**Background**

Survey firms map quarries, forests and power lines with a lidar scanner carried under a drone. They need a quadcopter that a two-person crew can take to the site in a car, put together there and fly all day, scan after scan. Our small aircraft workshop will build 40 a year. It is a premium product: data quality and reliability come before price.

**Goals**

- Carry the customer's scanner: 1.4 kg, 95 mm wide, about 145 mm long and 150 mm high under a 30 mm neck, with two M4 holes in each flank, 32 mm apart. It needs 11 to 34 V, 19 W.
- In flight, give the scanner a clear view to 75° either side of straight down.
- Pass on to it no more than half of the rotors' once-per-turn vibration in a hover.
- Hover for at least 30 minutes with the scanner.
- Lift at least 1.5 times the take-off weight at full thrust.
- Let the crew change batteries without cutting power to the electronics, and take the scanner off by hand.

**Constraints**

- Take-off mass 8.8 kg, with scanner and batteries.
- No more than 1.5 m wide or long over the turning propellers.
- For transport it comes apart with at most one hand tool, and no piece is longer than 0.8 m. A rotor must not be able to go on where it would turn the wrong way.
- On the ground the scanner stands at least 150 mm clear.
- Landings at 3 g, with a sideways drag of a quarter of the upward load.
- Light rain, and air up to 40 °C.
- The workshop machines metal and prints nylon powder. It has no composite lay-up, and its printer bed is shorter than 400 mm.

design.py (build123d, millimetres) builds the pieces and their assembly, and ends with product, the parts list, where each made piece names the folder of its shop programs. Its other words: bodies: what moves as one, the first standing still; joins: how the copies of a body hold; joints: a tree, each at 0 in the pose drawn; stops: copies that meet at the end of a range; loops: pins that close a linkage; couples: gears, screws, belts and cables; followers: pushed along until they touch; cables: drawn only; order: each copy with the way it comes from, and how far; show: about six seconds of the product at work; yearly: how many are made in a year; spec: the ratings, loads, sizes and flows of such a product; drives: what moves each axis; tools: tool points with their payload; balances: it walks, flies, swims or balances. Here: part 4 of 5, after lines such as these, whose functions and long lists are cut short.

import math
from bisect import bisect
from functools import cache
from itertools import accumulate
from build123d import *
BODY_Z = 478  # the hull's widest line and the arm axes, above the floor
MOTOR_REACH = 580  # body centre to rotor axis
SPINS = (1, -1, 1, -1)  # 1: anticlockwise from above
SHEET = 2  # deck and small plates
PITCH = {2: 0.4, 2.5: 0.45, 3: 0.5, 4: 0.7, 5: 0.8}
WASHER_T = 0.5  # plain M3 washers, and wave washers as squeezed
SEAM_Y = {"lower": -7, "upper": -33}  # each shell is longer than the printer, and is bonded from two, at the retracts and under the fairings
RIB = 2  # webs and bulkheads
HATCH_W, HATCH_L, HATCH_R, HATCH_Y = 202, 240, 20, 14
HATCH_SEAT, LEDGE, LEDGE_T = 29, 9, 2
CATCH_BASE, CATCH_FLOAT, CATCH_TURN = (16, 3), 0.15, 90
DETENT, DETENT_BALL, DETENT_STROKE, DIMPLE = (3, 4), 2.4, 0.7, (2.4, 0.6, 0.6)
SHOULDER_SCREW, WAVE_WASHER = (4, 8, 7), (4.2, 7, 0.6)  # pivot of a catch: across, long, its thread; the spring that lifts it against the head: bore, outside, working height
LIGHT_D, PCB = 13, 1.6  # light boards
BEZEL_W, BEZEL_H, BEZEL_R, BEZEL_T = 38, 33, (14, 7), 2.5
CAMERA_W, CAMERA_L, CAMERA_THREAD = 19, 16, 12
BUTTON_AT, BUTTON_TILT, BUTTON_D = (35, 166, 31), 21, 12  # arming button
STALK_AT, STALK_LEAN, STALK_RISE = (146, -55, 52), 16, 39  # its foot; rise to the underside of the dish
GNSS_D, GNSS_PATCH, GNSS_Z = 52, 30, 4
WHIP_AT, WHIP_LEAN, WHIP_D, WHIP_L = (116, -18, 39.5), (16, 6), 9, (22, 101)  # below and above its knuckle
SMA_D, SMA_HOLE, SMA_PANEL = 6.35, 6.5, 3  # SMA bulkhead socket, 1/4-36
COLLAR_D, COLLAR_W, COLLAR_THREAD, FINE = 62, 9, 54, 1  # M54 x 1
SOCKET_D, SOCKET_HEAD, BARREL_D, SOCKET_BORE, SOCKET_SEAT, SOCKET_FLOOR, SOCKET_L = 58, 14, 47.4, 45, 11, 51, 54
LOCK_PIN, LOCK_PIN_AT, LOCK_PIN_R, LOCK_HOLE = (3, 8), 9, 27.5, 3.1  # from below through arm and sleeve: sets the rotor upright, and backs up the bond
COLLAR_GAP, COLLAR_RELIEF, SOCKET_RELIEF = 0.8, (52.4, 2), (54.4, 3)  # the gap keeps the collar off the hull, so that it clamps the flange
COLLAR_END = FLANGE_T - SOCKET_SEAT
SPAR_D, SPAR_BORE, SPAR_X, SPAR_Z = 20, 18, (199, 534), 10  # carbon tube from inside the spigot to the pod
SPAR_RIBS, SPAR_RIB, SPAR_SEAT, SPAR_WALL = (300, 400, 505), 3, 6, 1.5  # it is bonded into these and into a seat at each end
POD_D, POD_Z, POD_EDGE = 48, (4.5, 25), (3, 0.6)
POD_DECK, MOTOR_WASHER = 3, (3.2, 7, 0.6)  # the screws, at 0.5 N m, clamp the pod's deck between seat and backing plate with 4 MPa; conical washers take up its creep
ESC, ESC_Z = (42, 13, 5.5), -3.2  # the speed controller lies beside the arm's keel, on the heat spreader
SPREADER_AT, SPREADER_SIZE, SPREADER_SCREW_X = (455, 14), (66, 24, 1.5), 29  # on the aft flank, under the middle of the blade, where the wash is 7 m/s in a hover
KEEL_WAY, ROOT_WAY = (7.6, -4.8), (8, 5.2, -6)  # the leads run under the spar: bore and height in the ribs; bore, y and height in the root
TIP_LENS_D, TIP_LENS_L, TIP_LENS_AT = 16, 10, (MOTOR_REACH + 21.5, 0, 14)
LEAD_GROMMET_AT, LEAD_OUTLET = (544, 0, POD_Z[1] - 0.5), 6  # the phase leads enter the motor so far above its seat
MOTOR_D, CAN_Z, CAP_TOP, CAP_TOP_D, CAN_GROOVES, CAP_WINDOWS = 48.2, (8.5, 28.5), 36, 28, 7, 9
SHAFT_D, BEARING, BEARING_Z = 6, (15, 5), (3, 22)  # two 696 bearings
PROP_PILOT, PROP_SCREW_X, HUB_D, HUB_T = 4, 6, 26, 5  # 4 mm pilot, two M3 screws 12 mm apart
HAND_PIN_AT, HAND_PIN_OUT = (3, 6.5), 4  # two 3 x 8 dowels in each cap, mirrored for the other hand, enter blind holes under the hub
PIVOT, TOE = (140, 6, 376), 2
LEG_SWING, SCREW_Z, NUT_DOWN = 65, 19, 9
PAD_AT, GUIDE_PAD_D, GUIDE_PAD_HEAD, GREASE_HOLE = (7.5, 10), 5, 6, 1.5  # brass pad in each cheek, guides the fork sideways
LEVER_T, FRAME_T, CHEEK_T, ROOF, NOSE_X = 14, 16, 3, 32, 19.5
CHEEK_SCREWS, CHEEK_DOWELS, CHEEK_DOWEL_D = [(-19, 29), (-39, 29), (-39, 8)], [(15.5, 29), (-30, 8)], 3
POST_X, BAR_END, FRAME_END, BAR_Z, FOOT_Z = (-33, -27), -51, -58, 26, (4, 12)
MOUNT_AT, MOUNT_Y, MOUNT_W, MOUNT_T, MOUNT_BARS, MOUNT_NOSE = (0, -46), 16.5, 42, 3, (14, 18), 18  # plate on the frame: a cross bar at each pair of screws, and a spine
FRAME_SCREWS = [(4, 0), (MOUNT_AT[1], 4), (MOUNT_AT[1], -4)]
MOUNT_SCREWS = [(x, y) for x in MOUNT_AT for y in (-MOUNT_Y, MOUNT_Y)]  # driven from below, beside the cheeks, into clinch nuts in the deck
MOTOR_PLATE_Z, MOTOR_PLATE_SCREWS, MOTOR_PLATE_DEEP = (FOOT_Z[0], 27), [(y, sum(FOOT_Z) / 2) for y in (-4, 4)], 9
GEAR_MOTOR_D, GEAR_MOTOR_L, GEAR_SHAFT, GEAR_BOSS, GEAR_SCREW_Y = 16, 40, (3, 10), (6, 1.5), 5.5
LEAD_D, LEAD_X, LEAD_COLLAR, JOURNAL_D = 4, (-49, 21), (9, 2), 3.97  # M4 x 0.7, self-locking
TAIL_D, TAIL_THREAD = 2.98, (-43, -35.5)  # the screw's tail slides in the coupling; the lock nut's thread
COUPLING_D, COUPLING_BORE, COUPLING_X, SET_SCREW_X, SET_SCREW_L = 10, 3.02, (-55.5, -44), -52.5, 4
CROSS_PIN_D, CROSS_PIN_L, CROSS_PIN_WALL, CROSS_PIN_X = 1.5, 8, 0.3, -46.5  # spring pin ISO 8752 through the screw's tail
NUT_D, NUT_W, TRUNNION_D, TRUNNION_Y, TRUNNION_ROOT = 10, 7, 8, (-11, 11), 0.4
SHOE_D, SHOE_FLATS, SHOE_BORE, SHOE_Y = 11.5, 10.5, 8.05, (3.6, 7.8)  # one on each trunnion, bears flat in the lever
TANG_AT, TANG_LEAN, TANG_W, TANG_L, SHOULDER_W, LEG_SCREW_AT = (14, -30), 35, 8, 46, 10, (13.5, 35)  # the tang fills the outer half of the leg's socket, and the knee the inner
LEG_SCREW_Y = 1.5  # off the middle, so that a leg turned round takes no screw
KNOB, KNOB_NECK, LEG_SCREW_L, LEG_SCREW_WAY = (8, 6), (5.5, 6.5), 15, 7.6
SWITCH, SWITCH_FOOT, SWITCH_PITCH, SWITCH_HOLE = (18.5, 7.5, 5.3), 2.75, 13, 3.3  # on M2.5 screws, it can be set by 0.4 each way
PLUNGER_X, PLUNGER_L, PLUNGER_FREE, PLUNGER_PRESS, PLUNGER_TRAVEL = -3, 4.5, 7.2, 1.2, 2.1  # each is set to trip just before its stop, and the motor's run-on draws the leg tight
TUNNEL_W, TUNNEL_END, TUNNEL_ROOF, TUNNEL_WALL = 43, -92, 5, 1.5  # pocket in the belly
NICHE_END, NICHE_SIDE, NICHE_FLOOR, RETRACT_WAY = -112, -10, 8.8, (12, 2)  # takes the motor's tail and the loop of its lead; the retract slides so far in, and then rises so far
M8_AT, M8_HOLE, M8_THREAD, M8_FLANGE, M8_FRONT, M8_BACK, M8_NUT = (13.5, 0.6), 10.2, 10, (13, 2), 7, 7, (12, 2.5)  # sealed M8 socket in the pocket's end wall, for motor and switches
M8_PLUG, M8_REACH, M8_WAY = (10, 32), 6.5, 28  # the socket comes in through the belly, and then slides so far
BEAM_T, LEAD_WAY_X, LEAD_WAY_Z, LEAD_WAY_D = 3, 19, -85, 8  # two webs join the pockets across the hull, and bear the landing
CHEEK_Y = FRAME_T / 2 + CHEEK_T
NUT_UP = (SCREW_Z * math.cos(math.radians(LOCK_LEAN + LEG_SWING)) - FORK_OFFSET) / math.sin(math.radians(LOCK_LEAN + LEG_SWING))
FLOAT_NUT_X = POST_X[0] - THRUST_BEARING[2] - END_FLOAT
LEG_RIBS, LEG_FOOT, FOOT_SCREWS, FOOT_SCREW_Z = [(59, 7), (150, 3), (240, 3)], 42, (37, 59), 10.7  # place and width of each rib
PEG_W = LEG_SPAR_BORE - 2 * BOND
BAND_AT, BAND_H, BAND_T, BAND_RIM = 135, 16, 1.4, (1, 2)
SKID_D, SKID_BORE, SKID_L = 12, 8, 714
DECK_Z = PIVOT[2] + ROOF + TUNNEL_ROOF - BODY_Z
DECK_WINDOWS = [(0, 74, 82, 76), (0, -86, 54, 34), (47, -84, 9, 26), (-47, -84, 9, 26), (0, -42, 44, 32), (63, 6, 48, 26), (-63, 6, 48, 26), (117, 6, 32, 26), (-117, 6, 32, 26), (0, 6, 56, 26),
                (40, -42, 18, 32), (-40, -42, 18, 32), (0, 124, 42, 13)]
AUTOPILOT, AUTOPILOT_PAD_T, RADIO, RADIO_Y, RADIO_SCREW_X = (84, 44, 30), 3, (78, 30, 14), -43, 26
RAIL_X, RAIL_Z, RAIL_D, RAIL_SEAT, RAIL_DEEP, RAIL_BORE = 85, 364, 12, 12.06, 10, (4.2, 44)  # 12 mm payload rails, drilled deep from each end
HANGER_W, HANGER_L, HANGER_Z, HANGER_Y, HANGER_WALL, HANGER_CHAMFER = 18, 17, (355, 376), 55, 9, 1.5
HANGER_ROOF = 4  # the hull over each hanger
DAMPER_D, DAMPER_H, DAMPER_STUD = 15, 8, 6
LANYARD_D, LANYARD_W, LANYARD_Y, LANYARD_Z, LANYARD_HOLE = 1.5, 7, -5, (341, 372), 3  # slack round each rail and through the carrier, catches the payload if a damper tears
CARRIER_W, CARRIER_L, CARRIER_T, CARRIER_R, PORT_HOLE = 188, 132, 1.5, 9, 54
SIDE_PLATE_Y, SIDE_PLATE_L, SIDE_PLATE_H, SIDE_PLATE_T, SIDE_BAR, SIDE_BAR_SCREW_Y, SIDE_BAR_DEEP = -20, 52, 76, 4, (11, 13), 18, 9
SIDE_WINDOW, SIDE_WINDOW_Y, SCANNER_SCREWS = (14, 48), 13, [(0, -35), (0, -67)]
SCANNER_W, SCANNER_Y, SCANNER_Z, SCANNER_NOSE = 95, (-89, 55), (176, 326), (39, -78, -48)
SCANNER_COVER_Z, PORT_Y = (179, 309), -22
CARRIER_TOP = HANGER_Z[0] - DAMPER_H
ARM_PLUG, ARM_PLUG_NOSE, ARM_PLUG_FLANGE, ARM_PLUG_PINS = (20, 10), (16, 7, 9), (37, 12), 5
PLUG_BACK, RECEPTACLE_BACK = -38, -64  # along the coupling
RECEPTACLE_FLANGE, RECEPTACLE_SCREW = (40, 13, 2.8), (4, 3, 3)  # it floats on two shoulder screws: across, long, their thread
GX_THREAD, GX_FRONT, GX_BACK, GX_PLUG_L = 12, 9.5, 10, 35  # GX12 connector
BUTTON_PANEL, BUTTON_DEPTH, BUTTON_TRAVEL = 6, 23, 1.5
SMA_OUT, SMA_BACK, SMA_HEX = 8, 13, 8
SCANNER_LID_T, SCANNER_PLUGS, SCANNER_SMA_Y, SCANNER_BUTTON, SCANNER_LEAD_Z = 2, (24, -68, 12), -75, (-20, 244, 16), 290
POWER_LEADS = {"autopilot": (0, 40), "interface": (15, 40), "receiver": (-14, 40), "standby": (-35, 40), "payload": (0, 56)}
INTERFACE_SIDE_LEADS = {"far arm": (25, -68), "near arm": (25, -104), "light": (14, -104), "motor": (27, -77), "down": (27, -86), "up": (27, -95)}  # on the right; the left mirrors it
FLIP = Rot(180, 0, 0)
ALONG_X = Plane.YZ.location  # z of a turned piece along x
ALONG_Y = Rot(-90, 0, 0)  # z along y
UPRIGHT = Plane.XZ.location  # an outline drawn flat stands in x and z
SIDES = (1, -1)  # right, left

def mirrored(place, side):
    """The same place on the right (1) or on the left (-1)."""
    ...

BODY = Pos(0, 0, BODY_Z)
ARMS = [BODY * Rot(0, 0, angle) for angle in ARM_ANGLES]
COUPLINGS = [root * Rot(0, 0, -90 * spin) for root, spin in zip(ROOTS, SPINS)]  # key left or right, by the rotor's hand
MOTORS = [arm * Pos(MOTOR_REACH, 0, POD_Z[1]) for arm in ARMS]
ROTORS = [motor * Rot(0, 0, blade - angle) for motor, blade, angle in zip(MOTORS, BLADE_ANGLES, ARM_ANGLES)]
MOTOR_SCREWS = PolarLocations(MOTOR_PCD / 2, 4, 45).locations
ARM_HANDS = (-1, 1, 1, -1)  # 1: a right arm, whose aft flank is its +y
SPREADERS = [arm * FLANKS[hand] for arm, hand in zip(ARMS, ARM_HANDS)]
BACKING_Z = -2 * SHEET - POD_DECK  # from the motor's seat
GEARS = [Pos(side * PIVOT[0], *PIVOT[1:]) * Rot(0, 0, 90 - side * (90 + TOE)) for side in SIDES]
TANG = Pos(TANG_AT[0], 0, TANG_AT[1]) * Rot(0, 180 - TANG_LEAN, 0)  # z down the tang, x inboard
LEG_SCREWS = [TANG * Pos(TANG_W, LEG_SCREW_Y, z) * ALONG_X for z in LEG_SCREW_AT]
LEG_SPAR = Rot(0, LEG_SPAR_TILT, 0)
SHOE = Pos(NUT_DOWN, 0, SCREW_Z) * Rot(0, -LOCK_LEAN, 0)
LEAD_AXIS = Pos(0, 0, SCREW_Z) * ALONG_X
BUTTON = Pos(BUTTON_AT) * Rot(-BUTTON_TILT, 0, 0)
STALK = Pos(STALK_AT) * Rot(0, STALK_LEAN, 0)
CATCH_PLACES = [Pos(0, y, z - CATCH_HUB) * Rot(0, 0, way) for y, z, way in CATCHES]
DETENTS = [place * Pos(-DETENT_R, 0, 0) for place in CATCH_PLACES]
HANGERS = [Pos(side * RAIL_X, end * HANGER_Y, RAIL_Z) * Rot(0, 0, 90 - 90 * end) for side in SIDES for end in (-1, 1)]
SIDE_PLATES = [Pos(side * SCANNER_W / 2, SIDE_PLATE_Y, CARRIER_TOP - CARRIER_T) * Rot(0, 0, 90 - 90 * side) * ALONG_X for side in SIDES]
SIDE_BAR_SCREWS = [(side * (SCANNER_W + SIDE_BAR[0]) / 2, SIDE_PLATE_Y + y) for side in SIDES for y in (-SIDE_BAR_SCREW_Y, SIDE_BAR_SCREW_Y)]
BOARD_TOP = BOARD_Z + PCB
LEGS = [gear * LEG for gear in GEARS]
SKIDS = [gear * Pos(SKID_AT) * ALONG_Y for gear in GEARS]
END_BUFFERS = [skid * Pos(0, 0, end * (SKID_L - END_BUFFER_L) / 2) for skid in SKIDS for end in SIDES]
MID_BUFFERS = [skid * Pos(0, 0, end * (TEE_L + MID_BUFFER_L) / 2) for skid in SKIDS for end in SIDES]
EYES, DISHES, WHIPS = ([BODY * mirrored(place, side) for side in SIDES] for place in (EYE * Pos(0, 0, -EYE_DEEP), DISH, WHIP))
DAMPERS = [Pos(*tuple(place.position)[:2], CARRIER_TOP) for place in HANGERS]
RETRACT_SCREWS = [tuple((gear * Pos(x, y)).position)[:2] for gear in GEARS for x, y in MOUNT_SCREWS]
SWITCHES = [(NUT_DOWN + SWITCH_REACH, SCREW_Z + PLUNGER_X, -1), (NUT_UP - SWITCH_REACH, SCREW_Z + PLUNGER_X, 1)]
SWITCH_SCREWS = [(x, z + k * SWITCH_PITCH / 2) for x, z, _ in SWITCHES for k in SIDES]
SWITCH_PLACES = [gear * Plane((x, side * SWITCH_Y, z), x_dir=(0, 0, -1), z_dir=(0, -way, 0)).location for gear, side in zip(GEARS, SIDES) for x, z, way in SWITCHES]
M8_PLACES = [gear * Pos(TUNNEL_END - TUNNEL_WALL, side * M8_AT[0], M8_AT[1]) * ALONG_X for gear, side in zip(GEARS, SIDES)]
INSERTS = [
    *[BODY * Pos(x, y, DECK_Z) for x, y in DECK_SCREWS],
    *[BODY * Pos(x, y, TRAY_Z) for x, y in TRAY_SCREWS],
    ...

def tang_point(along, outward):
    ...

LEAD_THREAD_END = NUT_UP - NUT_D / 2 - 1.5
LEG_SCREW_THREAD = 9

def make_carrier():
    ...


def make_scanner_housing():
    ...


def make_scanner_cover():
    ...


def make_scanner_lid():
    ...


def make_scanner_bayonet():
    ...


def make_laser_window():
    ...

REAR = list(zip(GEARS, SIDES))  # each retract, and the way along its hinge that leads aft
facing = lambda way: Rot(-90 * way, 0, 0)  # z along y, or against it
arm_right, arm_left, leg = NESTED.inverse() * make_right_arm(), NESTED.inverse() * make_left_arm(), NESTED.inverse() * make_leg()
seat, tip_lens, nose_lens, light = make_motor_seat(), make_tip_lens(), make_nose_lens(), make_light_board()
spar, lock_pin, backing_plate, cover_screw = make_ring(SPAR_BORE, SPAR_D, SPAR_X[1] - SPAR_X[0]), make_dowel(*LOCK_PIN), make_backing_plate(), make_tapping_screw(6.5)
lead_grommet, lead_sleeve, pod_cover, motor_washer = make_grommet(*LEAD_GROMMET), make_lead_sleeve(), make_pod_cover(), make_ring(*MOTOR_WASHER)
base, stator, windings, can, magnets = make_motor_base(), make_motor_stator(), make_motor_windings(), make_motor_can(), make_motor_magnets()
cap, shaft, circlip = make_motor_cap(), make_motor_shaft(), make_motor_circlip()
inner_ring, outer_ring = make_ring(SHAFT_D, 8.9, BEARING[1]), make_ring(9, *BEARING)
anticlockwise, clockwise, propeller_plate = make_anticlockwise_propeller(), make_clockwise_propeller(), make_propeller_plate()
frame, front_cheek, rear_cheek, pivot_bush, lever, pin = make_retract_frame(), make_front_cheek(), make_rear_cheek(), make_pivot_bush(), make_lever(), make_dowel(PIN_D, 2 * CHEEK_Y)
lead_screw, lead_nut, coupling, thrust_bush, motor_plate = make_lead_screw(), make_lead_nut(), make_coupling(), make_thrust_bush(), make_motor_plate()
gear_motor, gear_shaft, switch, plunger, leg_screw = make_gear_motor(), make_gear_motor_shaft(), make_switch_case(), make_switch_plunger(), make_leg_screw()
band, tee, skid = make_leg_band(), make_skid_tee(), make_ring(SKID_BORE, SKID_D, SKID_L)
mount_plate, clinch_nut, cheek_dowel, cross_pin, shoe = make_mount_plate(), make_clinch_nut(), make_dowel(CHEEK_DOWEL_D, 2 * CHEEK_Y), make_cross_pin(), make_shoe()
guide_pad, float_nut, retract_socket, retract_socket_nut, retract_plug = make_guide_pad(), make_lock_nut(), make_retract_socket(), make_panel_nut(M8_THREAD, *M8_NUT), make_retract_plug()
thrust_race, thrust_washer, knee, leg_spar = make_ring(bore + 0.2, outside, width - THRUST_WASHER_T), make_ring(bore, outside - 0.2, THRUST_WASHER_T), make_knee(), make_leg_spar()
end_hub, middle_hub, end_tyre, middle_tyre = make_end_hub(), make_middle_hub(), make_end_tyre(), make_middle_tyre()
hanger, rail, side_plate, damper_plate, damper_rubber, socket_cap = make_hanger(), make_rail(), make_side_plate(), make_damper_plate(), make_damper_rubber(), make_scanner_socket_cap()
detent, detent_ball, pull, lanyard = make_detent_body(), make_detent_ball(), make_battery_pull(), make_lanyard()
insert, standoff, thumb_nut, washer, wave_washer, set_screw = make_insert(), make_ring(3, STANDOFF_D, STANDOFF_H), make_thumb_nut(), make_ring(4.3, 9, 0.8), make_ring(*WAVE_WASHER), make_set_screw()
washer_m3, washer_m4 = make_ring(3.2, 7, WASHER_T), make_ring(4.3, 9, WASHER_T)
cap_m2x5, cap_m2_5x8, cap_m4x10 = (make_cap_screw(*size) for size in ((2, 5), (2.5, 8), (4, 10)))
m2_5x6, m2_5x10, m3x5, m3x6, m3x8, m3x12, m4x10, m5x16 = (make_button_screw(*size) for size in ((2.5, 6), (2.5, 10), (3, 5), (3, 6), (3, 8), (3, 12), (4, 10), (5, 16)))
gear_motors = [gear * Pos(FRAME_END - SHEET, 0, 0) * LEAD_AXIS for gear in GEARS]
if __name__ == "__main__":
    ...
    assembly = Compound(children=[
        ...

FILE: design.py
        *[place * Pos(LEAD_GROMMET_AT) * lead_grommet for place in ARMS],  # Lead grommet
        *[place * Pos(LEAD_GROMMET_AT[0], 0, POD_Z[1]) * lead_sleeve for place in ARMS],  # Lead sleeve
        *[place * Pos(0, 0, -SHEET) * seat for place in MOTORS],  # Motor seat
        *[place * Pos(0, 0, BACKING_Z) * backing_plate for place in MOTORS],  # Backing plate
        *[place * spot * Pos(0, 0, BACKING_Z) * FLIP * motor_washer for place in MOTORS for spot in MOTOR_SCREWS],  # Motor screw washer
        *[place * spot * Pos(0, 0, BACKING_Z - MOTOR_WASHER[2]) * FLIP * m3x12 for place in MOTORS for spot in MOTOR_SCREWS],  # Motor screw
        *[place * base for place in MOTORS],  # Motor base
        *[place * stator for place in MOTORS],  # Motor stator
        *[place * windings for place in MOTORS],  # Motor windings
        *[place * Pos(0, 0, z) * outer_ring for place in MOTORS for z in BEARING_Z],  # Motor bearing outer ring
        *[place * Pos(0, 0, z) * inner_ring for place in ROTORS for z in BEARING_Z],  # Motor bearing inner ring
        *[place * shaft for place in ROTORS],  # Motor shaft
        *[place * circlip for place in ROTORS],  # Motor circlip
        *[place * cap for place in ROTORS],  # Motor cap
        *[place * can for place in ROTORS],  # Motor can
        *[place * magnets for place in ROTORS],  # Motor magnets
        *[place * Pos(k * HAND_PIN_AT[0], k * spin * HAND_PIN_AT[1], CAP_TOP + HAND_PIN_OUT - LOCK_PIN[1]) * lock_pin for place, spin in zip(ROTORS, SPINS) for k in SIDES],  # Hand pin
        *[place * Pos(0, 0, CAP_TOP) * anticlockwise for place in ROTORS[0::2]],  # Anticlockwise propeller
        *[place * Pos(0, 0, CAP_TOP) * clockwise for place in ROTORS[1::2]],  # Clockwise propeller
        *[place * Pos(0, 0, CAP_TOP + HUB_T) * propeller_plate for place in ROTORS],  # Propeller plate
        *[place * Pos(side * PROP_SCREW_X, 0, CAP_TOP + HUB_T + SHEET) * m3x12 for place in ROTORS for side in SIDES],  # Propeller screw

        *[gear * Pos(0, FRAME_T / 2, 0) * UPRIGHT * frame for gear in GEARS],  # Retract frame
        *[gear * Pos(0, 0, ROOF) * mount_plate for gear in GEARS],  # Mount plate
        *[gear * Pos(x, y, ROOF + MOUNT_T) * m3x8 for gear in GEARS for x, y in FRAME_SCREWS],  # Mount plate screw
        *[gear * Pos(x, y, ROOF) * FLIP * m4x10 for gear in GEARS for x, y in MOUNT_SCREWS],  # Retract screw
        *[BODY * Pos(x, y, DECK_Z + SHEET) * clinch_nut for x, y in RETRACT_SCREWS],  # Clinch nut
        *[gear * Pos(x, -CHEEK_Y, z) * ALONG_Y * cheek_dowel for gear in GEARS for x, z in CHEEK_DOWELS],  # Cheek dowel
        *[gear * Pos(0, (CHEEK_T - aft * (FRAME_T + CHEEK_T)) / 2, 0) * UPRIGHT * front_cheek for gear, aft in REAR],  # Front cheek
        *[gear * Pos(0, (CHEEK_T + aft * (FRAME_T + CHEEK_T)) / 2, 0) * UPRIGHT * rear_cheek for gear, aft in REAR],  # Rear cheek
        *[gear * Pos(0, end * aft * FRAME_T / 2, 0) * facing(end * aft) * pivot_bush for gear, aft in REAR for end in SIDES],  # Pivot bush
        *[gear * Pos(PAD_AT[0], end * aft * FRAME_T / 2, PAD_AT[1]) * facing(end * aft) * guide_pad for gear, aft in REAR for end in SIDES],  # Guide pad
        *[gear * Pos(x, end * aft * CHEEK_Y, z) * facing(end * aft) * m3x8 for gear, aft in REAR for end in SIDES for x, z in CHEEK_SCREWS],  # Cheek screw
        *[gear * Pos(POST_X[1], 0, 0) * LEAD_AXIS * thrust_bush for gear in GEARS],  # Thrust bush
        *[gear * Pos(POST_X[0], 0, 0) * LEAD_AXIS * FLIP * thrust_race for gear in GEARS],  # Thrust bearing
        *[gear * Pos(FLOAT_NUT_X, 0, 0) * LEAD_AXIS * thrust_washer for gear in GEARS],  # Thrust bearing washer
        *[gear * Pos(FLOAT_NUT_X, 0, 0) * LEAD_AXIS * FLIP * float_nut for gear in GEARS],  # Float nut
        *[gear * LEAD_AXIS * lead_screw for gear in GEARS],  # Lead screw
        *[gear * Pos(NUT_DOWN, 0, SCREW_Z) * facing(aft) * lead_nut for gear, aft in REAR],  # Lead nut
        *[gear * SHOE * facing(end) * Pos(0, 0, SHOE_Y[1]) * FLIP * shoe for gear in GEARS for end in SIDES],  # Shoe
        *[gear * LEAD_AXIS * coupling for gear in GEARS],  # Coupling
        *[gear * Pos(SET_SCREW_X, GEAR_SHAFT[0] - 2 + SET_SCREW_L, SCREW_Z) * ALONG_Y * set_screw for gear in GEARS],  # Set screw
        *[gear * Pos(CROSS_PIN_X, 0, SCREW_Z) * ALONG_Y * cross_pin for gear in GEARS],  # Cross pin
        *[gear * Pos(FRAME_END - SHEET, 0, 0) * ALONG_X * motor_plate for gear in GEARS],  # Motor plate
        *[gear * Pos(FRAME_END - SHEET, y, z) * ALONG_X * FLIP * m3x8 for gear in GEARS for y, z in MOTOR_PLATE_SCREWS],  # Motor plate screw
        *[place * gear_motor for place in gear_motors],  # Gear motor
        *[place * gear_shaft for place in gear_motors],  # Gear motor shaft
        *[place * Pos(side * GEAR_SCREW_Y, 0, SHEET) * cap_m2x5 for place in gear_motors for side in SIDES],  # Gear motor screw
        *[place * switch for place in SWITCH_PLACES],  # Limit switch
        *[place * Pos(0, -pressed, 0) * plunger for place, pressed in zip(SWITCH_PLACES, 2 * (PLUNGER_PRESS, 0))],  # Switch plunger
        *[gear * Pos(x, aft * (CHEEK_Y + SWITCH[2]), z) * facing(aft) * cap_m2_5x8 for gear, aft in REAR for x, z in SWITCH_SCREWS],  # Switch screw
        *[place * retract_socket for place in M8_PLACES],  # Retract socket
        *[place * Pos(0, 0, TUNNEL_WALL) * retract_socket_nut for place in M8_PLACES],  # Retract socket nut
        *[place * Pos(0, 0, M8_FRONT - M8_REACH) * retract_plug for place in M8_PLACES],  # Retract plug
        *[gear * Pos(0, LEVER_T / 2, 0) * UPRIGHT * lever for gear in GEARS],  # Lever
        *[gear * Pos(0, -CHEEK_Y, 0) * ALONG_Y * pin for gear in GEARS],  # Pivot pin
        *[place * leg for place in LEGS],  # Leg
        *[gear * place * washer_m3 for gear in GEARS for place in LEG_SCREWS],  # Leg screw washer
        *[gear * place * Pos(0, 0, WASHER_T) * leg_screw for gear in GEARS for place in LEG_SCREWS],  # Leg screw
        *[place * Pos(BAND_AT, 0, 0) * band for place in LEGS],  # Leg band
        *[place * Pos(0, PEG_W / 2, 0) * UPRIGHT * knee for place in LEGS],  # Knee
        *[place * LEG_SPAR * leg_spar for place in LEGS],  # Leg spar
        *[place * LEG_SPAR * tee for place in LEGS],  # Skid tee
        *[place * LEG_SPAR * Pos(x, 0, FOOT_SCREW_Z) * m2_5x10 for place in LEGS for x in FOOT_SCREWS],  # Foot screw
        *[place * Pos(0, 0, -SKID_L / 2) * skid for place in SKIDS],  # Skid tube
        *[place * end_hub for place in END_BUFFERS],  # End hub
        *[place * end_tyre for place in END_BUFFERS],  # End tyre
        *[place * middle_hub for place in MID_BUFFERS],  # Middle hub
        *[place * middle_tyre for place in MID_BUFFERS],  # Middle tyre

        *[place * hanger for place in HANGERS],  # Hanger
        *[place * Pos(0, 0, HANGER_Z[1] - RAIL_Z + HANGER_ROOF) * washer for place in HANGERS],  # Hanger washer
        *[place * Pos(0, 0, HANGER_Z[1] - RAIL_Z + HANGER_ROOF + 0.8) * cap_m4x10 for place in HANGERS],  # Hanger screw
        *[Pos(side * RAIL_X, 0, RAIL_Z) * ALONG_Y * rail for side in SIDES],  # Rail
        *[place * Pos(0, HANGER_WALL / 2, 0) * ALONG_Y * m5x16 for place in HANGERS],  # Rail screw
        *[place * turn * damper_plate for place in DAMPERS for turn in (Pos(), Pos(0, 0, DAMPER_H) * FLIP)],  # Damper plate
        *[place * damper_rubber for place in DAMPERS],  # Damper rubber
        Pos(0, 0, CARRIER_TOP - CARRIER_T) * make_carrier(),  # Carrier-1
        *[place * Pos(0, 0, -CARRIER_T) * FLIP * washer_m4 for place in DAMPERS],  # Thumb nut washer
        *[Pos(side * RAIL_X, LANYARD_Y, RAIL_Z) * lanyard for side in SIDES],  # Lanyard
        *[place * Pos(0, 0, -CARRIER_T - WASHER_T) * FLIP * thumb_nut for place in DAMPERS],  # Thumb nut
        *[place * side_plate for place in SIDE_PLATES],  # Side plate
        *[Pos(x, y, CARRIER_TOP) * m3x8 for x, y in SIDE_BAR_SCREWS],  # Carrier screw
        *[place * Pos(x, y, SIDE_PLATE_T) * cap_m4x10 for place in SIDE_PLATES for x, y in SCANNER_SCREWS],  # Scanner screw
        make_scanner_housing(),  # Scanner housing-1
        make_scanner_cover(),  # Scanner cover-1
        make_scanner_lid(),  # Scanner lid-1
        Pos(0, PORT_Y, 0) * make_scanner_bayonet(),  # Scanner bayonet-1
        *[Pos(side * SCANNER_PLUGS[0], SCANNER_PLUGS[1], SCANNER_Z[1] + SCANNER_LID_T) * socket_cap for side in SIDES],  # Scanner socket cap
        Pos(0, 0, SCANNER_Z[0]) * make_laser_window(),  # Laser window-1
    ])


# ================================================================== product
def spot(place, x=0, y=0, z=0):
    return [round(v, 3) for v in (place * Pos(x, y, z)).position]


def way(place, x=0, y=0, z=0):
    return [round(v, 5) for v in ((place * Pos(x, y, z)).position - place.position).normalized()]


def nth(name, unit, each=1):
    """The copies of a piece in the first, second, ... unit that has each of them."""
    return [f"{name}-{k + 1}" for k in range((unit - 1) * each, unit * each)]


def made(name, material, finish):
    return {name: {"folder": name.lower().replace(" ", "_"), "material": material, "finish": finish}}


def bought(name, unit, material, finish, grams, **more):
    return {name: {"bought": unit, "material": material, "finish": finish, "grams": grams, **more}}


def thread(male, d, start, end, pitch=None):
    return {"male": male, "d": d, "pitch": pitch or PITCH[d], "from": list(start), "to": list(end)}


def axial(male, d, z0, z1, pitch=None):
    return {"threads": [thread(male, d, (0, 0, z0), (0, 0, z1), pitch)]}


def tapped(d, places, depth):
    return {"threads": [thread(False, d, spot(place), spot(place, z=depth)) for place in places]}


CARBON, BLACK, BRIGHT = "#1e1e20 paint", "black anodised", "aluminium"
ALLOY, SHEET_ALLOY, STAINLESS, CONTACTS = "aluminium 6061-T6", "aluminium 5052-H32", "stainless steel 303", "brass contacts in nylon"
MOTOR = "brushless outrunner motor 4215, 340 KV, 6S, 45 A 850 W, 24 slots 28 magnets, two 696 bearings"
GEAR_MOTOR = "planetary gear motor 16 mm, 12 V 0.6 A, 500 rpm, 0.05 N m"
M8_SOCKET = "circular connector M8 A, 6 pins, panel, rear mount, IP67, 30 V, 1.5 A"
THRUST_UNIT = "thrust ball bearing F4-10M, 4 x 10 x 4"
LIMIT_SWITCH = "sealed snap-action limit switch IP67 with moulded lead, long-stroke pin plunger, normally closed, 12 V 2 A"
ARMING_SWITCH = "momentary push switch for a 12 mm hole, IP65, 36 V 2 A"
DETENT_UNIT = "ball plunger 3 x 4, smooth body, stainless, 1.8 to 3.5 N"
PACK = "lithium-ion pack 6S 22.2 V 20 Ah 10 C, with a 100 A fuse, protection board, thermistor and webbing pull"
SCANNER = "lidar survey scanner with inertial unit, 11 to 34 V 19 W, IP55"
CAMERA_UNIT = "pilot camera 19 x 19 with M12 lens and lock ring, 12 V 1 W"
GX_SOCKET, SMA_SOCKET, DAMPER = "GX12 panel socket, 6 pins, 3 A", "SMA bulkhead socket with nut", "silicone damper 15 x 8, 10 Shore A, 4 N/mm, two M4 studs"
STANDARD = {
    "ISO7380 M2.5x6": ("Plate screw",), "ISO7380 M2.5x10": ("Foot screw",), "ISO7380 M3x5": ("Plug screw",),
    "ISO7380 M3x6": ("Belly screw", "Deck screw", "Board screw", "Radio screw", "Tray screw", "Spreader screw"),
    "ISO7380 M3x8": ("Fairing screw", "Cheek screw", "Motor plate screw", "Carrier screw", "Mount plate screw"),
    "ISO7380 M3x12": ("Propeller screw", "Motor screw"), "ISO7380 M4x10": ("Retract screw",), "ISO7380 M5x16": ("Rail screw",),
    "ISO4762 M2x5": ("Gear motor screw",), "ISO4762 M2.5x8": ("Switch screw",), "ISO4762 M4x10": ("Hanger screw", "Scanner screw"),
    "ISO4026 M3x4": ("Set screw",), "TAPPING 2.2x9.5": ("Dome screw",), "TAPPING 2.2x6.5": ("Pod cover screw",), "CLINCH M4": ("Clinch nut",),
    "ISO2338 3x24": ("Key pin",), "ISO2338 3x8": ("Lock pin", "Hand pin"), "ISO2338 3x22": ("Cheek dowel",), "ISO2338 6x22": ("Pivot pin",),
    "INSERT M3x4": ("Insert", "Spreader insert"), "STANDOFF M3x8": ("Standoff",), "DIN466 M4": ("Thumb nut",), "ISO10511 M4": ("Float nut",), "ISO7089 M4": ("Hanger washer",),
    "DIN137 M3": ("Leg screw washer",), "DIN137 M4": ("Thumb nut washer",),
    "ORING 43x1": ("Arm seal",), "ORING 46x1": ("Collar drag ring",), "ORING 57x2": ("Dome seal",), "ORING 9x1.5": ("Whip seal",),
}
PIECES = {name: {"bought": size} for size, names in STANDARD.items() for name in names}
PIECES["Dome screw"]["finish"], PIECES["Rail screw"]["finish"] = "blackened steel", "stainless steel"

for entry in (
    *[made(f"{end} {level} shell", "PA12", CARBON) for end in ("Front", "Rear") for level in ("lower", "upper")],
    *[made(name, "PA12", CARBON) for name in ("Hatch", "Hatch catch", "Belly cover", "Right fairing", "Left fairing", "Stalk", "Dome", "Right arm", "Left arm", "Pod cover", "Leg", "Leg band")],
    made("Camera bezel", "PA12", "#2a2a2c paint"),
    *[made(name, "PA12", "#b43a22 paint") for name in ("End hub", "Middle hub")],
    *[made(name, "rubber EPDM", "black rubber") for name in ("End tyre", "Middle tyre")],
    *[made(name, "resin", "#f2f2ee plastic") for name in ("Nose lens", "Tip lens")],
    *[made(name, "foam", "black foam") for name in ("Hatch gasket", "Belly gasket", "Autopilot pad")],
    *[made(name, ALLOY, BRIGHT) for name in ("Arm socket", "Arm spigot", "Arm collar", "Coupling", "Skid tee")],
    *[made(name, ALLOY, BLACK) for name in ("Heat spreader", "Retract frame", "Mount plate", "Front cheek", "Rear cheek", "Hanger", "Rail", "Side plate")],
    *[made(name, "aluminium 7075-T6", BLACK) for name in ("Lever", "Knee")],
    *[made(name, SHEET_ALLOY, BRIGHT) for name in ("Avionics deck", "Battery tray", "Plug plate", "Backing plate", "Propeller plate", "Motor plate")],
    *[made(name, SHEET_ALLOY, BLACK) for name in ("Carrier", "Motor seat")],
    *[made(name, "brass C360", "brass") for name in ("Pivot bush", "Guide pad")],
    made("Lead nut", "phosphor bronze", "bronze"),  # hard-drawn bar
    made("Shoe", STAINLESS, "stainless steel"),
    made("Lead screw", "stainless steel 420", "stainless steel"),  # from bar that is sold quenched and tempered to 800 MPa
    made("Leg screw", STAINLESS, "blackened steel"),
    *[made(name, "FR4", "green plastic") for name in ("Power board", "Interface board", "Light board")],
    bought("Catch screw", "shoulder screw 4 x 8, M3, 12.9", "alloy steel 12.9", "blackened steel", 1.9, **axial(True, 3, 0, -SHOULDER_SCREW[2])),
    bought("Receptacle screw", "shoulder screw 4 x 3, M3, 12.9", "alloy steel 12.9", "blackened steel", 1.3, **axial(True, 3, 0, -RECEPTACLE_SCREW[2])),
    bought("Motor screw washer", "conical spring washer DIN 6796 M3, 3.2 x 7 x 0.6", "spring steel", "blackened steel", 0.14),
    bought("Detent", DETENT_UNIT, "stainless steel 303", "stainless steel", 0.1),
    bought("Detent ball", DETENT_UNIT, "stainless steel 420", "stainless steel", 0.06),
    bought("Wave washer", "wave spring washer 4.2 x 7 x 0.1, for 4 mm shaft, 20 N", "spring steel", "bright steel", 0.02, flexible=True),
    bought("Motor base", MOTOR, "aluminium 7075", BRIGHT, 27, **tapped(3, MOTOR_SCREWS, 5)),
    bought("Motor stator", MOTOR, "electrical steel", "grey steel", 54),
    bought("Motor windings", MOTOR, "copper", "copper", 42),
    bought("Motor bearing outer ring", MOTOR, "bearing steel", "steel", 2.6),
    bought("Motor bearing inner ring", MOTOR, "bearing steel", "steel", 1.3),
    bought("Motor shaft", MOTOR, "stainless steel 420", "steel", 8),
    bought("Motor circlip", MOTOR, "spring steel", "blackened steel", 0.1),
    bought("Motor cap", MOTOR, "aluminium 7075", BRIGHT, 12, **tapped(3, [Pos(side * PROP_SCREW_X, 0, CAP_TOP) for side in SIDES], -7)),
    bought("Motor can", MOTOR, "steel", "black paint", 21),
    bought("Motor magnets", MOTOR, "neodymium", "nickel", 23),
    bought("Anticlockwise propeller", "carbon propeller 20 x 6.7, anticlockwise", "carbon fibre laminate", CARBON, 42),
    bought("Clockwise propeller", "carbon propeller 20 x 6.7, clockwise", "carbon fibre laminate", CARBON, 42),
    bought("Speed controller", "three-phase speed controller 42 x 13, 6S 22.2 V 50 A, with settable current, speed and voltage limits and a fused 12 V light output", "FR4 and aluminium", "black plastic", 12),
    bought("Arm plug", "flanged blind-mate plug, 2 x 45 A and 4 signal contacts", CONTACTS, "black plastic", 7),
    bought("Arm receptacle", "float-mount blind-mate receptacle, 2 x 45 A and 4 signal contacts", CONTACTS, "black plastic", 8),
    bought("Lead grommet", "rubber grommet for a 12 mm hole, 12 x 8, 1.5 mm panel", "rubber", "black rubber", 0.91, flexible=True),
    bought("Lead sleeve", "heat-shrink sleeve 12 to 4, adhesive-lined, 18 long", "polyolefin", "black rubber", 0.3, flexible=True),
    bought("Retract socket", M8_SOCKET, "brass, nickel plated", "nickel", 4.6, threads=[thread(True, M8_THREAD, (0, 0, 0), (0, 0, M8_FRONT), 0.75), thread(False, 8, (0, 0, 0), (0, 0, M8_FRONT), 1)]),
    bought("Retract socket nut", M8_SOCKET, "brass, nickel plated", "nickel", 1, **axial(False, M8_THREAD, 0, M8_NUT[1], 0.75)),
    bought("Retract plug", "moulded cable plug M8 A, 6 pins, straight, IP67, 30 V, 1.5 A", CONTACTS, "black plastic", 5, **axial(True, 8, 0, M8_REACH, 1)),
    bought("Gear motor", GEAR_MOTOR, "steel", "steel", 35, **tapped(2, [Pos(side * GEAR_SCREW_Y, 0) for side in SIDES], -4)),
    bought("Gear motor shaft", GEAR_MOTOR, "steel C45", "steel", 0.8),
    bought("Thrust bush", "flanged sintered bush 4 x 8 x 8, flange 12 x 2", "sintered bronze SINT-A50, oil-soaked", "bronze, brass-coloured", 2.8),
    bought("Thrust bearing", THRUST_UNIT, "bearing steel", "steel", 1),
    bought("Thrust bearing washer", THRUST_UNIT, "bearing steel", "steel", 0.5),
    bought("Cross pin", "slotted spring pin ISO 8752 1.5 x 8, heavy duty, 1.58 kN", "spring steel", "oiled spring steel", 0.066, flexible=True),
    bought("Leg spar", "square carbon tube 14 x 14 x 1, 260 long", "carbon fibre laminate", "#4a4a4e paint", 20),
    bought("Limit switch", LIMIT_SWITCH, "pbt", "black plastic", 1),
    bought("Switch plunger", LIMIT_SWITCH, "pbt", "red plastic", 0.01),
    bought("Skid tube", "roll-wrapped carbon tube 12 x 8 x 714", "carbon fibre laminate", "#4a4a4e paint", 69),
    bought("Arm spar", "roll-wrapped carbon tube 20 x 18 x 335, with 45 degree plies", "carbon fibre laminate", "#4a4a4e paint", 31),
    bought("Battery", PACK, "lithium cells", "#30343c plastic", 1750),
    bought("Battery pull", PACK, "nylon webbing", "black fabric", 2),
    bought("Lanyard", "stainless wire rope lanyard 1.5, closed by a screw link", "stainless steel 316", "blackened steel", 1.2),
    bought("Battery strap", "hook-and-loop strap 20 x 320", "nylon webbing", "black fabric", 7, flexible=True),
    bought("Battery socket", "XT90 board socket, 90 A", CONTACTS, "yellow plastic", 7),
    bought("Battery plug", "XT90-S anti-spark plug, 90 A", CONTACTS, "yellow plastic", 8),
    bought("Autopilot", "autopilot with carrier, three inertial sensors, two supply inputs, 5 V 3 W", "aluminium and FR4", "orange paint", 75),
    bought("Radio", "control and video radio 2.4 GHz, 12 V 7 W", "aluminium and FR4", BLACK, 60, **tapped(3, [Pos(side * RADIO_SCREW_X, 0) for side in SIDES], 6)),
    bought("Satellite receiver", "RTK satellite receiver with patch antenna and status light, 5 V 1 W", "FR4 and ceramic", "green plastic", 32),
    bought("Whip antenna", "whip antenna 2.4 GHz, SMA", "TPE and copper", "black plastic", 12, **axial(False, SMA_D, 2.2, SMA_OUT, 0.706)),
    bought("Antenna socket", SMA_SOCKET, "brass", "gold", 3, **axial(True, SMA_D, -SMA_PANEL, SMA_OUT, 0.706)),
    bought("Antenna nut", SMA_SOCKET, "brass", "gold", 0.4, **axial(False, SMA_D, 0, 2, 0.706)),
    bought("Camera", CAMERA_UNIT, "aluminium and glass", "black plastic", 9, **axial(True, CAMERA_THREAD, -BEZEL_T - RIB, 5, 0.5)),
    bought("Camera lock ring", CAMERA_UNIT, "aluminium", BLACK, 0.8, **axial(False, CAMERA_THREAD, 0, 3, 0.5)),
    bought("Arming switch", ARMING_SWITCH, "stainless steel 304", "stainless steel", 5, **axial(True, BUTTON_D, 0, -12, 0.75)),
    bought("Arming button", ARMING_SWITCH, "stainless steel 304", "stainless steel", 0.8),
    bought("Arming switch nut", ARMING_SWITCH, "nickel brass", "nickel", 1.1, **axial(False, BUTTON_D, 0, 3, 0.75)),
    bought("Payload socket", GX_SOCKET, "zinc alloy", "nickel", 6.3, **axial(True, GX_THREAD, 0, GX_FRONT, 1)),
    bought("Payload socket nut", GX_SOCKET, "brass", "nickel", 1, **axial(False, GX_THREAD, 0, 2, 1)),
    bought("Payload plug", "GX12 cable plug, 6 contacts, 3 A", "zinc alloy", "black paint", 12.7, **axial(False, GX_THREAD, 4.5, GX_FRONT, 1)),
    bought("Vent membrane", "self-adhesive vent membrane 14", "acrylic on nylon fleece", "white plastic", 0.1),
    bought("Damper plate", DAMPER, "zinc steel", "zinc steel", 1.9, **axial(True, 4, 0, -DAMPER_STUD)),
    bought("Damper rubber", DAMPER, "silicone", "#d8d8d8 plastic", 0.5, flexible=True),
    bought("Scanner housing", SCANNER, "aluminium", "#252527 paint", 1240, **tapped(4, [plate * Pos(*hole) for plate in SIDE_PLATES for hole in SCANNER_SCREWS], -8)),
    bought("Scanner cover", SCANNER, "ABS", "#dcc828 paint", 14),
    bought("Scanner lid", SCANNER, "aluminium", "#c8a820 paint", 80),
    bought("Scanner bayonet", SCANNER, "aluminium", BLACK, 44),
    bought("Scanner socket cap", SCANNER, "rubber", "black plastic", 1),
    bought("Laser window", SCANNER, "glass", "#20304a plastic", 20),
):
    PIECES |= entry
PIECES["Arm socket"] |= axial(False, COLLAR_THREAD, 0, SOCKET_RELIEF[1] - SOCKET_SEAT, FINE)
PIECES["Arm collar"] |= axial(True, COLLAR_THREAD, COLLAR_END, COLLAR_GAP - COLLAR_RELIEF[1], FINE)
PIECES["Lead screw"]["threads"] = [thread(True, LEAD_D, (0, 0, start), (0, 0, end)) for start, end in ((LEAD_X[1], LEAD_THREAD_END), TAIL_THREAD)]
PIECES["Lead nut"]["threads"] = [thread(False, LEAD_D, (-NUT_D / 2, 0, 0), (NUT_D / 2, 0, 0))]
PIECES["Leg screw"] |= axial(True, 3, -LEG_SCREW_L, LEG_SCREW_THREAD - LEG_SCREW_L)
PIECES["Lever"]["threads"] = [thread(False, 3, *[(*tang_point(along, across), LEVER_T / 2 - LEG_SCREW_Y) for across in (0, TANG_W)]) for along in LEG_SCREW_AT]

UP, DOWN = [0, 0, 1], [0, 0, -1]
ROTOR_NAMES = ("front left rotor", "front right rotor", "rear right rotor", "rear left rotor")
SIDE_NAMES = ("right", "left")
PROPELLERS = ("Anticlockwise propeller-1", "Clockwise propeller-1", "Anticlockwise propeller-2", "Clockwise propeller-2")
BODIES, JOINS, JOINTS, STOPS, LOOPS, COUPLES, FOLLOWERS, DRIVES, CABLES = {"airframe": ["Rear lower shell-1"]}, [], [], [], [], [], [], [], []


def join(how, others, piece):
    JOINS.extend([copy, piece, how] for copy in others)


def bed(others, piece):
    """Bedded in a sealant that peels off; screws or nuts hold them."""
    join("glue", others, piece)


def shell(level, y):
    return f"{'Front' if y < SEAM_Y[level] else 'Rear'} {level} shell-1"


def joint(name, kind, copies, at, axis, **more):
    BODIES[name] = copies
    JOINTS.append({"name": name, "type": kind, "on": "airframe", "moves": name, "at": at, "axis": axis, **more})


def put(copies, direction=UP, travel=30, **more):
    return {"put": [copies] if isinstance(copies, str) else copies, "from": direction, "travel": travel, **more}


def group(name, steps, direction, travel):
    """Built aside, then put in as one."""
    return [{"group": name, "steps": steps}, put(f"@{name}", direction, travel)]


def cable(d, finish, *corners):
    """Straight from corner to corner, and round each on a radius of 3.3 diameters."""
    points = [Vector(corner) for corner in corners]
    ways = [(b - a).normalized() for a, b in zip(points, points[1:])]
    through = [(points[0], ways[0])]
    for point, before, after in zip(points[1:], ways, ways[1:]):
        reach = 3.3 * d * math.tan(math.radians(before.get_angle(after)) / 2)
        through += [(point - before * reach, before), (point + after * reach, after)]
    through.append((points[-1], ways[-1]))
    CABLES.append({"d": d, "finish": finish, "through": [["airframe", [round(v, 2) for v in p], [round(v, 4) for v in w]] for p, w in through]})


def inside(*points, side=1):
    """Points from the body centre, on the right or mirrored to the left."""
    return [spot(BODY, side * x, y, z) for x, y, z in points]


def landing(pad, height):
    """The last two corners of a lead that comes down onto a board."""
    return [(*pad, height), (*pad, BOARD_TOP)]


def arm_unit(n):
    """One arm with its rotor; gives the steps that build its socket, and those that build and fit the arm."""
    arm, coupling, motor, name, spin = ARMS[n - 1], COUPLINGS[n - 1], MOTORS[n - 1], ROTOR_NAMES[n - 1], SPINS[n - 1]
    one = lambda piece: f"{piece}-{n}"
    spreader, hand = SPREADERS[n - 1], ARM_HANDS[n - 1]
    out, back, aft = way(arm, 1), way(arm, -1), way(spreader, z=-1)
    skin = f"{'Right' if hand > 0 else 'Left'} arm-{ARM_HANDS[:n].count(hand)}"
    stator = [one("Motor base"), one("Motor stator"), one("Motor windings"), *nth("Motor bearing outer ring", n, 2)]
    bell = [*map(one, ("Motor cap", "Motor can", "Motor magnets", "Motor shaft", "Motor circlip")), *nth("Motor bearing inner ring", n, 2)]
    joint(name, "hinge", [*bell, *nth("Hand pin", n, 2), PROPELLERS[n - 1], one("Propeller plate"), *nth("Propeller screw", n, 2)], spot(motor), [0, 0, spin])
    join("press", nth("Hand pin", n, 2), one("Motor cap"))
    DRIVES.append({"joint": name, "by": [one("Motor stator"), one("Motor magnets")], "rated": 0.7, "peak": 1.25, "speed": 30000})
    join("glue", [shell(level, coupling.position.Y) for level in ("lower", "upper")], one("Arm socket"))
    join("press", [one("Key pin")], one("Arm socket"))
    join("glue", map(one, ("Arm spigot", "Arm spar", "Lock pin", "Tip lens", "Light board")), skin)
    join("press", nth("Spreader insert", n, 2), skin)  # knurled, and set with heat
    bed(map(one, ("Heat spreader", "Motor seat", "Pod cover", "Lead grommet")), skin)
    bed([one("Lead sleeve")], one("Lead grommet"))
    join("glue", [one("Speed controller")], one("Heat spreader"))  # heat-conducting tape

    keel, (_, lane, level), outlet = KEEL_WAY[1], ROOT_WAY, POD_Z[1] + LEAD_OUTLET
    along = lambda *points: [spot(arm, x, hand * y, z) for x, y, z in points]
    pad = lambda end, inset, z: [(SPREADER_AT[0] + end * (ESC[0] / 2 - inset + 9), 0, z), (SPREADER_AT[0] + end * (ESC[0] / 2 - inset), SPREADER_AT[1] - ESC[2], z)]
    for d, colour, k, side, rise in ((3.5, "red rubber", 1, 1, -1), (3.5, "black rubber", -1, -1, -1), (2.5, "white rubber", 0, 1, 2.2)):  # from the plug to the controller
        y, z = 1.75 * k, keel + min(rise, 1.5)
        run = [(SPAR_X[0] - 5, side * lane, level + rise), (245, side * lane, level + rise), *((x, y, z) for x in (SPAR_RIBS[0] - 15, SPAR_RIBS[1] + 15))]
        cable(d, colour, *(spot(coupling, k * ARM_PLUG_PINS, 0, z) for z in (PLUG_BACK, PLUG_BACK + 6)), *along(*run, *pad(-1, 10 - 5 * k, z)))
    for y, up in ((1.25, 0.7), (-1.25, 0.7), (0, -1.4)):  # phase leads, up through the grommet
        x, z = LEAD_GROMMET_AT[0] - up, keel + 1.1 + up
        cable(2.4, "black rubber", *along(*pad(1, 10 - 3 * y, z)[::-1], (SPAR_RIBS[2] - 10, y, z), (x, y, z), (x, y, outlet + up), (MOTOR_REACH - MOTOR_D / 2 + 0.6, y, outlet + up)))
    cable(2, "white rubber", *along(*pad(1, 2, keel - 1.8)[::-1], *((x, 1.9, keel - 1.8) for x in (SPAR_RIBS[2] - 10, SPAR_X[1] + 4)), (MOTOR_REACH - POD_D / 2 - 2, 2, TIP_LENS_AT[2] - 2), *((x, 0, TIP_LENS_AT[2]) for x in (MOTOR_REACH, TIP_LENS_AT[0] - PCB))))

    socket = [put(one("Arm socket")), put(one("Key pin"), back), put(one("Arm receptacle"), back), put(nth("Receptacle screw", n, 2), back)]
    limb = [
        put(one("Arm spigot")), put(one("Arm seal"), back), put(one("Collar drag ring"), out), put(one("Arm collar"), out, 50),
        *group(f"arm tube {n}", [
            put(skin), put(nth("Spreader insert", n, 2), aft), put(one("Arm spar"), back, 350), put(one("Light board"), out), put(one("Tip lens"), out), put(one("Lead grommet")), put(one("Lead sleeve")),
        ], out, 50),
        put(one("Lock pin"), DOWN), put(one("Motor seat")), *group(f"motor {n}", [put([*stator, *bell]), put(nth("Hand pin", n, 2))], UP, 20), put(one("Backing plate"), DOWN), put(nth("Motor screw washer", n, 4), DOWN), put(nth("Motor screw", n, 4), DOWN),
        put(one("Pod cover"), DOWN), put(nth("Pod cover screw", n, 2), DOWN),
        *group(f"controller {n}", [put(one("Heat spreader")), put(one("Speed controller"), way(spreader, z=1))], aft, 30), put(nth("Spreader screw", n, 2), aft),
        *group(f"plug {n}", [put(one("Plug plate")), put(one("Arm plug"), back), put(nth("Plug screw", n, 2), back)], back, 30),
        put(nth("Plate screw", n, 3), back),
    ]
    propeller = [put(PROPELLERS[n - 1]), put(one("Propeller plate")), put(nth("Propeller screw", n, 2))]
    return group(f"socket {n}", socket, UP, 60), group(f"arm {n}", limb, out, 70), propeller


def leg_unit(n):
    """One retract with its leg; gives the steps that build and fit each."""
    gear, aft, side = GEARS[n - 1], SIDES[n - 1], SIDE_NAMES[n - 1]
    one = lambda piece: f"{piece}-{n}"
    out, back, rear, front = way(gear, 1), way(gear, -1), way(gear, y=aft), way(gear, y=-aft)
    shoes, switches, plungers, pivot_bushes, pads = (nth(piece, n, 2) for piece in ("Shoe", "Limit switch", "Switch plunger", "Pivot bush", "Guide pad"))
    hubs, tyres = ([*nth(f"Middle {piece}", n, 2), *nth(f"End {piece}", n, 2)] for piece in ("hub", "tyre"))
    limb = [*map(one, ("Lever", "Pivot pin", "Leg", "Knee", "Leg spar", "Leg band", "Skid tee", "Skid tube")), *nth("Foot screw", n, 2), *nth("Leg screw", n, 2), *nth("Leg screw washer", n, 2), *hubs, *tyres]
    leg, nut, screw, travel = f"{side} leg", f"{side} nut", f"{side} lead screw", NUT_DOWN - NUT_UP
    joint(leg, "hinge", limb, spot(gear), way(gear, y=-1), range=[0, LEG_SWING], lifted=True)
    joint(nut, "slide", [one("Lead nut")], spot(gear, NUT_DOWN, 0, SCREW_Z), back, range=[0, round(travel, 2)])
    joint(screw, "hinge", [*map(one, ("Lead screw", "Coupling", "Gear motor shaft", "Set screw", "Cross pin", "Thrust bearing washer", "Float nut"))], spot(gear, 0, 0, SCREW_Z), out)
    for copy, end in zip(shoes, SIDES):  # each turns on its trunnion, and both ends of its flats run in the lever's slot
        shoe, y = f"{side} {'rear' if end == aft else 'front'} shoe", end * sum(SHOE_Y) / 2
        joint(shoe, "hinge", [copy], spot(gear * SHOE, y=y), way(gear, y=-1), on=nut, range=[0, LEG_SWING])
        LOOPS.extend({"between": [leg, shoe], "type": "slot", "at": spot(gear * SHOE, x, y), "axis": rear, "along": way(gear * SHOE, 1)} for x in (-2, 2))
    COUPLES.append({"follows": screw, "drive": nut, "ratio": 360 / PITCH[LEAD_D], "between": [one("Lead screw"), one("Lead nut")]})
    STOPS.append({"joint": nut, "at": 0, "between": [one("Lever"), one("Retract frame")]})
    STOPS.append({"joint": nut, "at": round(travel, 2), "between": [one("Lead nut"), one("Rear cheek")]})
    DRIVES.append({"joint": leg, "by": [one("Gear motor"), one("Gear motor shaft")], "rated": 1.3, "peak": 2.2, "speed": 16})  # peak: at the bridge's current limit
    for place, plunger, end, pressed in zip(SWITCH_PLACES[2 * n - 2:], plungers, ("down", "up"), (PLUNGER_PRESS, 0)):
        joint(f"{side} {end} switch", "slide", [plunger], spot(place, PLUNGER_X, PLUNGER_FREE), way(place, y=-1), range=[-pressed, round(PLUNGER_TRAVEL - pressed, 1)])
        FOLLOWERS.append({"joint": f"{side} {end} switch", "between": [plunger, one("Lead nut")], "toward": -1})
    bed([one("Mount plate"), one("Retract socket")], shell("lower", PIVOT[1]))
    join("press", [one("Thrust bush"), *nth("Cheek dowel", n, 2)], one("Retract frame"))
    join("press", [one("Lead screw")], one("Cross pin"))
    join("press", [pivot_bushes[0], pads[0]], one("Rear cheek"))
    join("press", [pivot_bushes[1], pads[1]], one("Front cheek"))
    join("press", [one("Pivot pin")], one("Lever"))
    join("glue", map(one, ("Leg band", "Knee", "Leg spar")), one("Leg"))
    join("glue", [one("Knee"), one("Skid tee")], one("Leg spar"))
    join("glue", [one("Skid tee"), *hubs], one("Skid tube"))
    for hub, tyre in zip(hubs, tyres):
        join("glue", [tyre], hub)

    (y, z), slot, tail = M8_AT, DECK_WINDOWS[2][0], FRAME_END - SHEET - GEAR_MOTOR_L
    plug, socket = TUNNEL_END - TUNNEL_WALL + M8_FRONT - M8_REACH + M8_PLUG[1], TUNNEL_END - TUNNEL_WALL - M8_BACK
    loop = [(tail, 0, SCREW_Z), (tail - 8, 0, SCREW_Z), (tail - 8, y, SCREW_Z), (plug + 8, y, SCREW_Z - 3)]
    leads = {"motor": (2, "black rubber", 1.7, loop)}
    leads |= {name: (1.4, "grey rubber", 1.5 * (k - 1), [(x, y, middle - SWITCH[0] / 2)]) for k, (name, (x, middle, _)) in enumerate(zip(("down", "up"), SWITCHES))}
    for name, (d, colour, rise, corners) in leads.items():  # to the plug, and from the socket's back to the interface board
        cable(d, colour, *(spot(gear, u, aft * v, w) for u, v, w in (*corners, (corners[-1][0], y, z + rise), (plug, y, z + rise))))
        pad, level, top = INTERFACE_SIDE_LEADS[name], LEAD_WAY_Z + rise, -46 + rise
        forward = inside((LEAD_WAY_X, -3, level), (LEAD_WAY_X, -50, level), (slot, pad[1] + 2, level), (slot, pad[1] + 2, top), *landing(pad, top), side=aft)
        cable(d, colour, *(spot(gear, x, aft * y, z + rise) for x in (socket, LEAD_WAY_X - PIVOT[0])), *forward)

    axis = way(SKIDS[n - 1], z=1), way(SKIDS[n - 1], z=-1)
    retract = [
        put(one("Retract frame")), put(one("Thrust bush"), out), put(nth("Cheek dowel", n, 2), rear), put(one("Lead screw"), out, 60),
        put([one("Thrust bearing"), one("Thrust bearing washer")], back), put(one("Float nut"), back), put(one("Cross pin"), rear),
        *group(f"{side} gear motor", [
            put([one("Gear motor"), one("Gear motor shaft")]), put(one("Motor plate"), out), put(nth("Gear motor screw", n, 2), out), put(one("Coupling"), out), put(one("Set screw"), way(gear, y=1)),
        ], back, 30),
        put(nth("Motor plate screw", n, 2), back),
        put(one("Lead nut"), out, 30), put(shoes[0], way(gear, y=1)), put(shoes[1], way(gear, y=-1)),
        *group(f"{side} lever", [put(one("Lever")), put(one("Pivot pin"), rear)], way(gear * SHOE, -1), 30),
        *group(f"{side} rear cheek", [put(one("Rear cheek")), put([pivot_bushes[0], pads[0]], front)], rear, 30), put(nth("Cheek screw", 2 * n - 1, 3), rear),
        *group(f"{side} front cheek", [put(one("Front cheek")), put([pivot_bushes[1], pads[1]], rear)], front, 30), put(nth("Cheek screw", 2 * n, 3), front),
        put([switches[0], plungers[0]], rear), put([switches[1], plungers[1]], rear), put(nth("Switch screw", n, 4), rear),
        put(one("Mount plate")), put(nth("Mount plate screw", n, 3)),
    ]
    foot, spar, tang = way(LEGS[n - 1], -1), LEGS[n - 1] * LEG_SPAR, gear * TANG
    knee_way = [[round(length * v, 2) for v in way(tang, *direction)] for length, direction in ((1.3, (-1, 0, 0)), (130, (0, 0, -1)))]
    way_out = [[0, 0, -RETRACT_WAY[1]], [round(RETRACT_WAY[0] * v, 2) for v in out], [0, 0, -70]]
    socket_way = [[round(M8_WAY * v, 2) for v in back], [0, 0, -50]]
    strut = [
        put(one("Leg")), put(one("Leg band"), foot, 150), {"put": [one("Knee")], "path": knee_way}, put(one("Leg spar"), way(spar, -1), 270),
        put(one("Skid tee"), way(spar, -1), 60), put(nth("Foot screw", n, 2), way(spar, z=1)), put(one("Skid tube"), axis[0], 400),
        *[step for k, (hub, tyre) in enumerate(zip(hubs, tyres)) for step in group(f"{side} buffer {k + 1}", [put(hub), put(tyre, axis[0])], axis[k % 2], 350)],
    ]
    return (
        [{"put": [one("Retract socket")], "path": socket_way}, put(one("Retract socket nut"), out, 10), {"group": f"{side} retract", "steps": retract}, {"put": [f"@{side} retract"], "path": way_out},
         put(nth("Retract screw", n, 4), DOWN, 70), put(one("Retract plug"), out, M8_FRONT + 0.5)],
        [*group(f"{side} strut", strut, way(gear * TANG, z=1), 60), *(put(nth(piece, n, 2), way(gear * TANG, 1)) for piece in ("Leg screw washer", "Leg screw"))],
    )


def antenna_unit(n):
    """One shoulder; gives the steps for the bare upper shell, and those for the closed hull."""
    side, whip = SIDES[n - 1], WHIPS[n - 1]
    one, fairing = lambda piece: f"{piece}-{n}", f"{SIDE_NAMES[n - 1].capitalize()} fairing-1"
    stalk, eye = BODY * mirrored(STALK, side), EYES[n - 1]
    join("glue", [fairing], one("Stalk"))
    join("glue", [one("Satellite receiver")], one("Stalk"))  # foam tape
    bed(["Front upper shell-1", "Rear upper shell-1"], fairing)
    bed([one("Antenna socket")], shell("upper", WHIP_AT[1]))
    bed([one("Stalk")], shell("upper", STALK_AT[1]))
    join("glue", [one("Nose lens"), f"Light board-{4 + n}"], "Front upper shell-1")
    top = (STALK_RISE + GNSS_Z) / math.cos(math.radians(STALK_LEAN))
    cable(4, "black rubber", spot(stalk, -1.5, 0, top), spot(stalk, -1.5, 0, -60), *inside((115, -25, -43), (75, 0, -52), (AUTOPILOT[0] / 2, 0, -52), side=side))
    if side < 0:  # time pulse and raw fixes for the scanner
        cable(2.5, "grey rubber", spot(stalk, 2.2, 0, top), spot(stalk, 2.2, 0, -60), *inside((-115, -15, -36), (-60, 34, -45), *landing(POWER_LEADS["receiver"], -45)))
    cable(2.5, "black rubber", spot(whip, z=-SMA_BACK), spot(whip, z=-40), *inside((98, -35, -48), (65, RADIO_Y, -56), (RADIO[0] / 2, RADIO_Y, -56), side=side))
    cable(2, "white rubber", spot(eye), spot(eye, z=-20), *inside((40, -135, -30), *landing(INTERFACE_SIDE_LEADS["light"], -40), side=side))
    dish = [put(one("Stalk")), put(one("Satellite receiver")), put(one("Dome seal")), put(one("Dome")), put(nth("Dome screw", n, 3), DOWN)]
    return (
        [put(f"Light board-{4 + n}", way(eye, z=1)), put(one("Nose lens"), way(eye, z=1)), put(one("Antenna socket"), way(whip, z=-1), 15), put(one("Antenna nut"), way(whip, z=1))],
        [*group(f"fairing {n}", [put(fairing), put(one("Whip seal"), way(whip, z=1))], way(stalk, z=1), 50), put(nth("Fairing screw", n, 2)), put(one("Whip antenna"), way(whip, z=1), 15),
         *group(f"dish {n}", dish, way(stalk, z=1), 15)],
    )


SOCKET_STEPS, ARM_STEPS, PROPELLER_STEPS = (sum(steps, []) for steps in zip(*map(arm_unit, (1, 2, 3, 4))))
RETRACT_STEPS, LEG_STEPS = (sum(steps, []) for steps in zip(*map(leg_unit, (1, 2))))
SHOULDER_STEPS, ANTENNA_STEPS = (sum(steps, []) for steps in zip(*map(antenna_unit, (1, 2))))

for n, (place, end) in enumerate(zip(CATCH_PLACES, ("front", "rear")), 1):
    catch, ball, plinth = f"Hatch catch-{n}", f"Detent ball-{n}", shell("upper", place.position.Y)
    joint(f"{end} catch", "hinge", [catch], spot(BODY * place), UP, range=[0, CATCH_TURN], holds_by=[f"Wave washer-{n}", catch])
    joint(f"{end} detent", "slide", [ball], spot(BODY * DETENTS[n - 1]), DOWN, range=[0, DETENT_STROKE])
    STOPS.extend({"joint": f"{end} catch", "at": turn, "between": [catch, plinth]} for turn in (0, CATCH_TURN))
    FOLLOWERS.append({"joint": f"{end} detent", "between": [ball, catch], "toward": -1})
    join("glue", [f"Detent-{n}"], plinth)
joint("hatch", "slide", ["Hatch-1"], spot(BODY, 0, HATCH_Y, HATCH_SEAT), UP, range=[0, 60], loose=True, after={"front catch": CATCH_TURN, "rear catch": CATCH_TURN})
joint("arming button", "slide", ["Arming button-1"], spot(BODY * BUTTON), way(BUTTON, z=-1), range=[0, BUTTON_TRAVEL])  # a spring in its switch returns it
join("glue", ["Rear lower shell-1", "Front upper shell-1", "Camera bezel-1"], "Front lower shell-1")
join("glue", ["Rear lower shell-1", "Front lower shell-1", "Front upper shell-1"], "Rear upper shell-1")
join("glue", ["Front upper shell-1", "Rear upper shell-1"], "Hatch gasket-1")  # self-adhesive
join("glue", ["Vent membrane-1", "Belly gasket-1"], "Belly cover-1")  # self-adhesive
join("glue", ["Avionics deck-1", "Autopilot-1"], "Autopilot pad-1")  # self-adhesive on both sides
bed(["Camera-1"], "Camera bezel-1")
bed(["Payload socket-1"], "Belly cover-1")
join("linked", nth("Lanyard", 1, 2), "Carrier-1")
for n, place in enumerate(HANGERS, 1):
    bed([f"Hanger-{n}"], shell("lower", place.position.Y))
for n, place in enumerate(INSERTS, 1):
    join("press", [f"Insert-{n}"], shell("upper" if place.position.Z > BODY_Z else "lower", place.position.Y))  # knurled, and set with heat
join("press", [*nth("Standoff", 1, 8), *nth("Clinch nut", 1, 8)], "Avionics deck-1")
join("solder", nth("Battery socket", 1, 2), "Power board-1")

RUN, TOP_RUN = -40, -34  # heights at which the power and the signal leads run under the tray
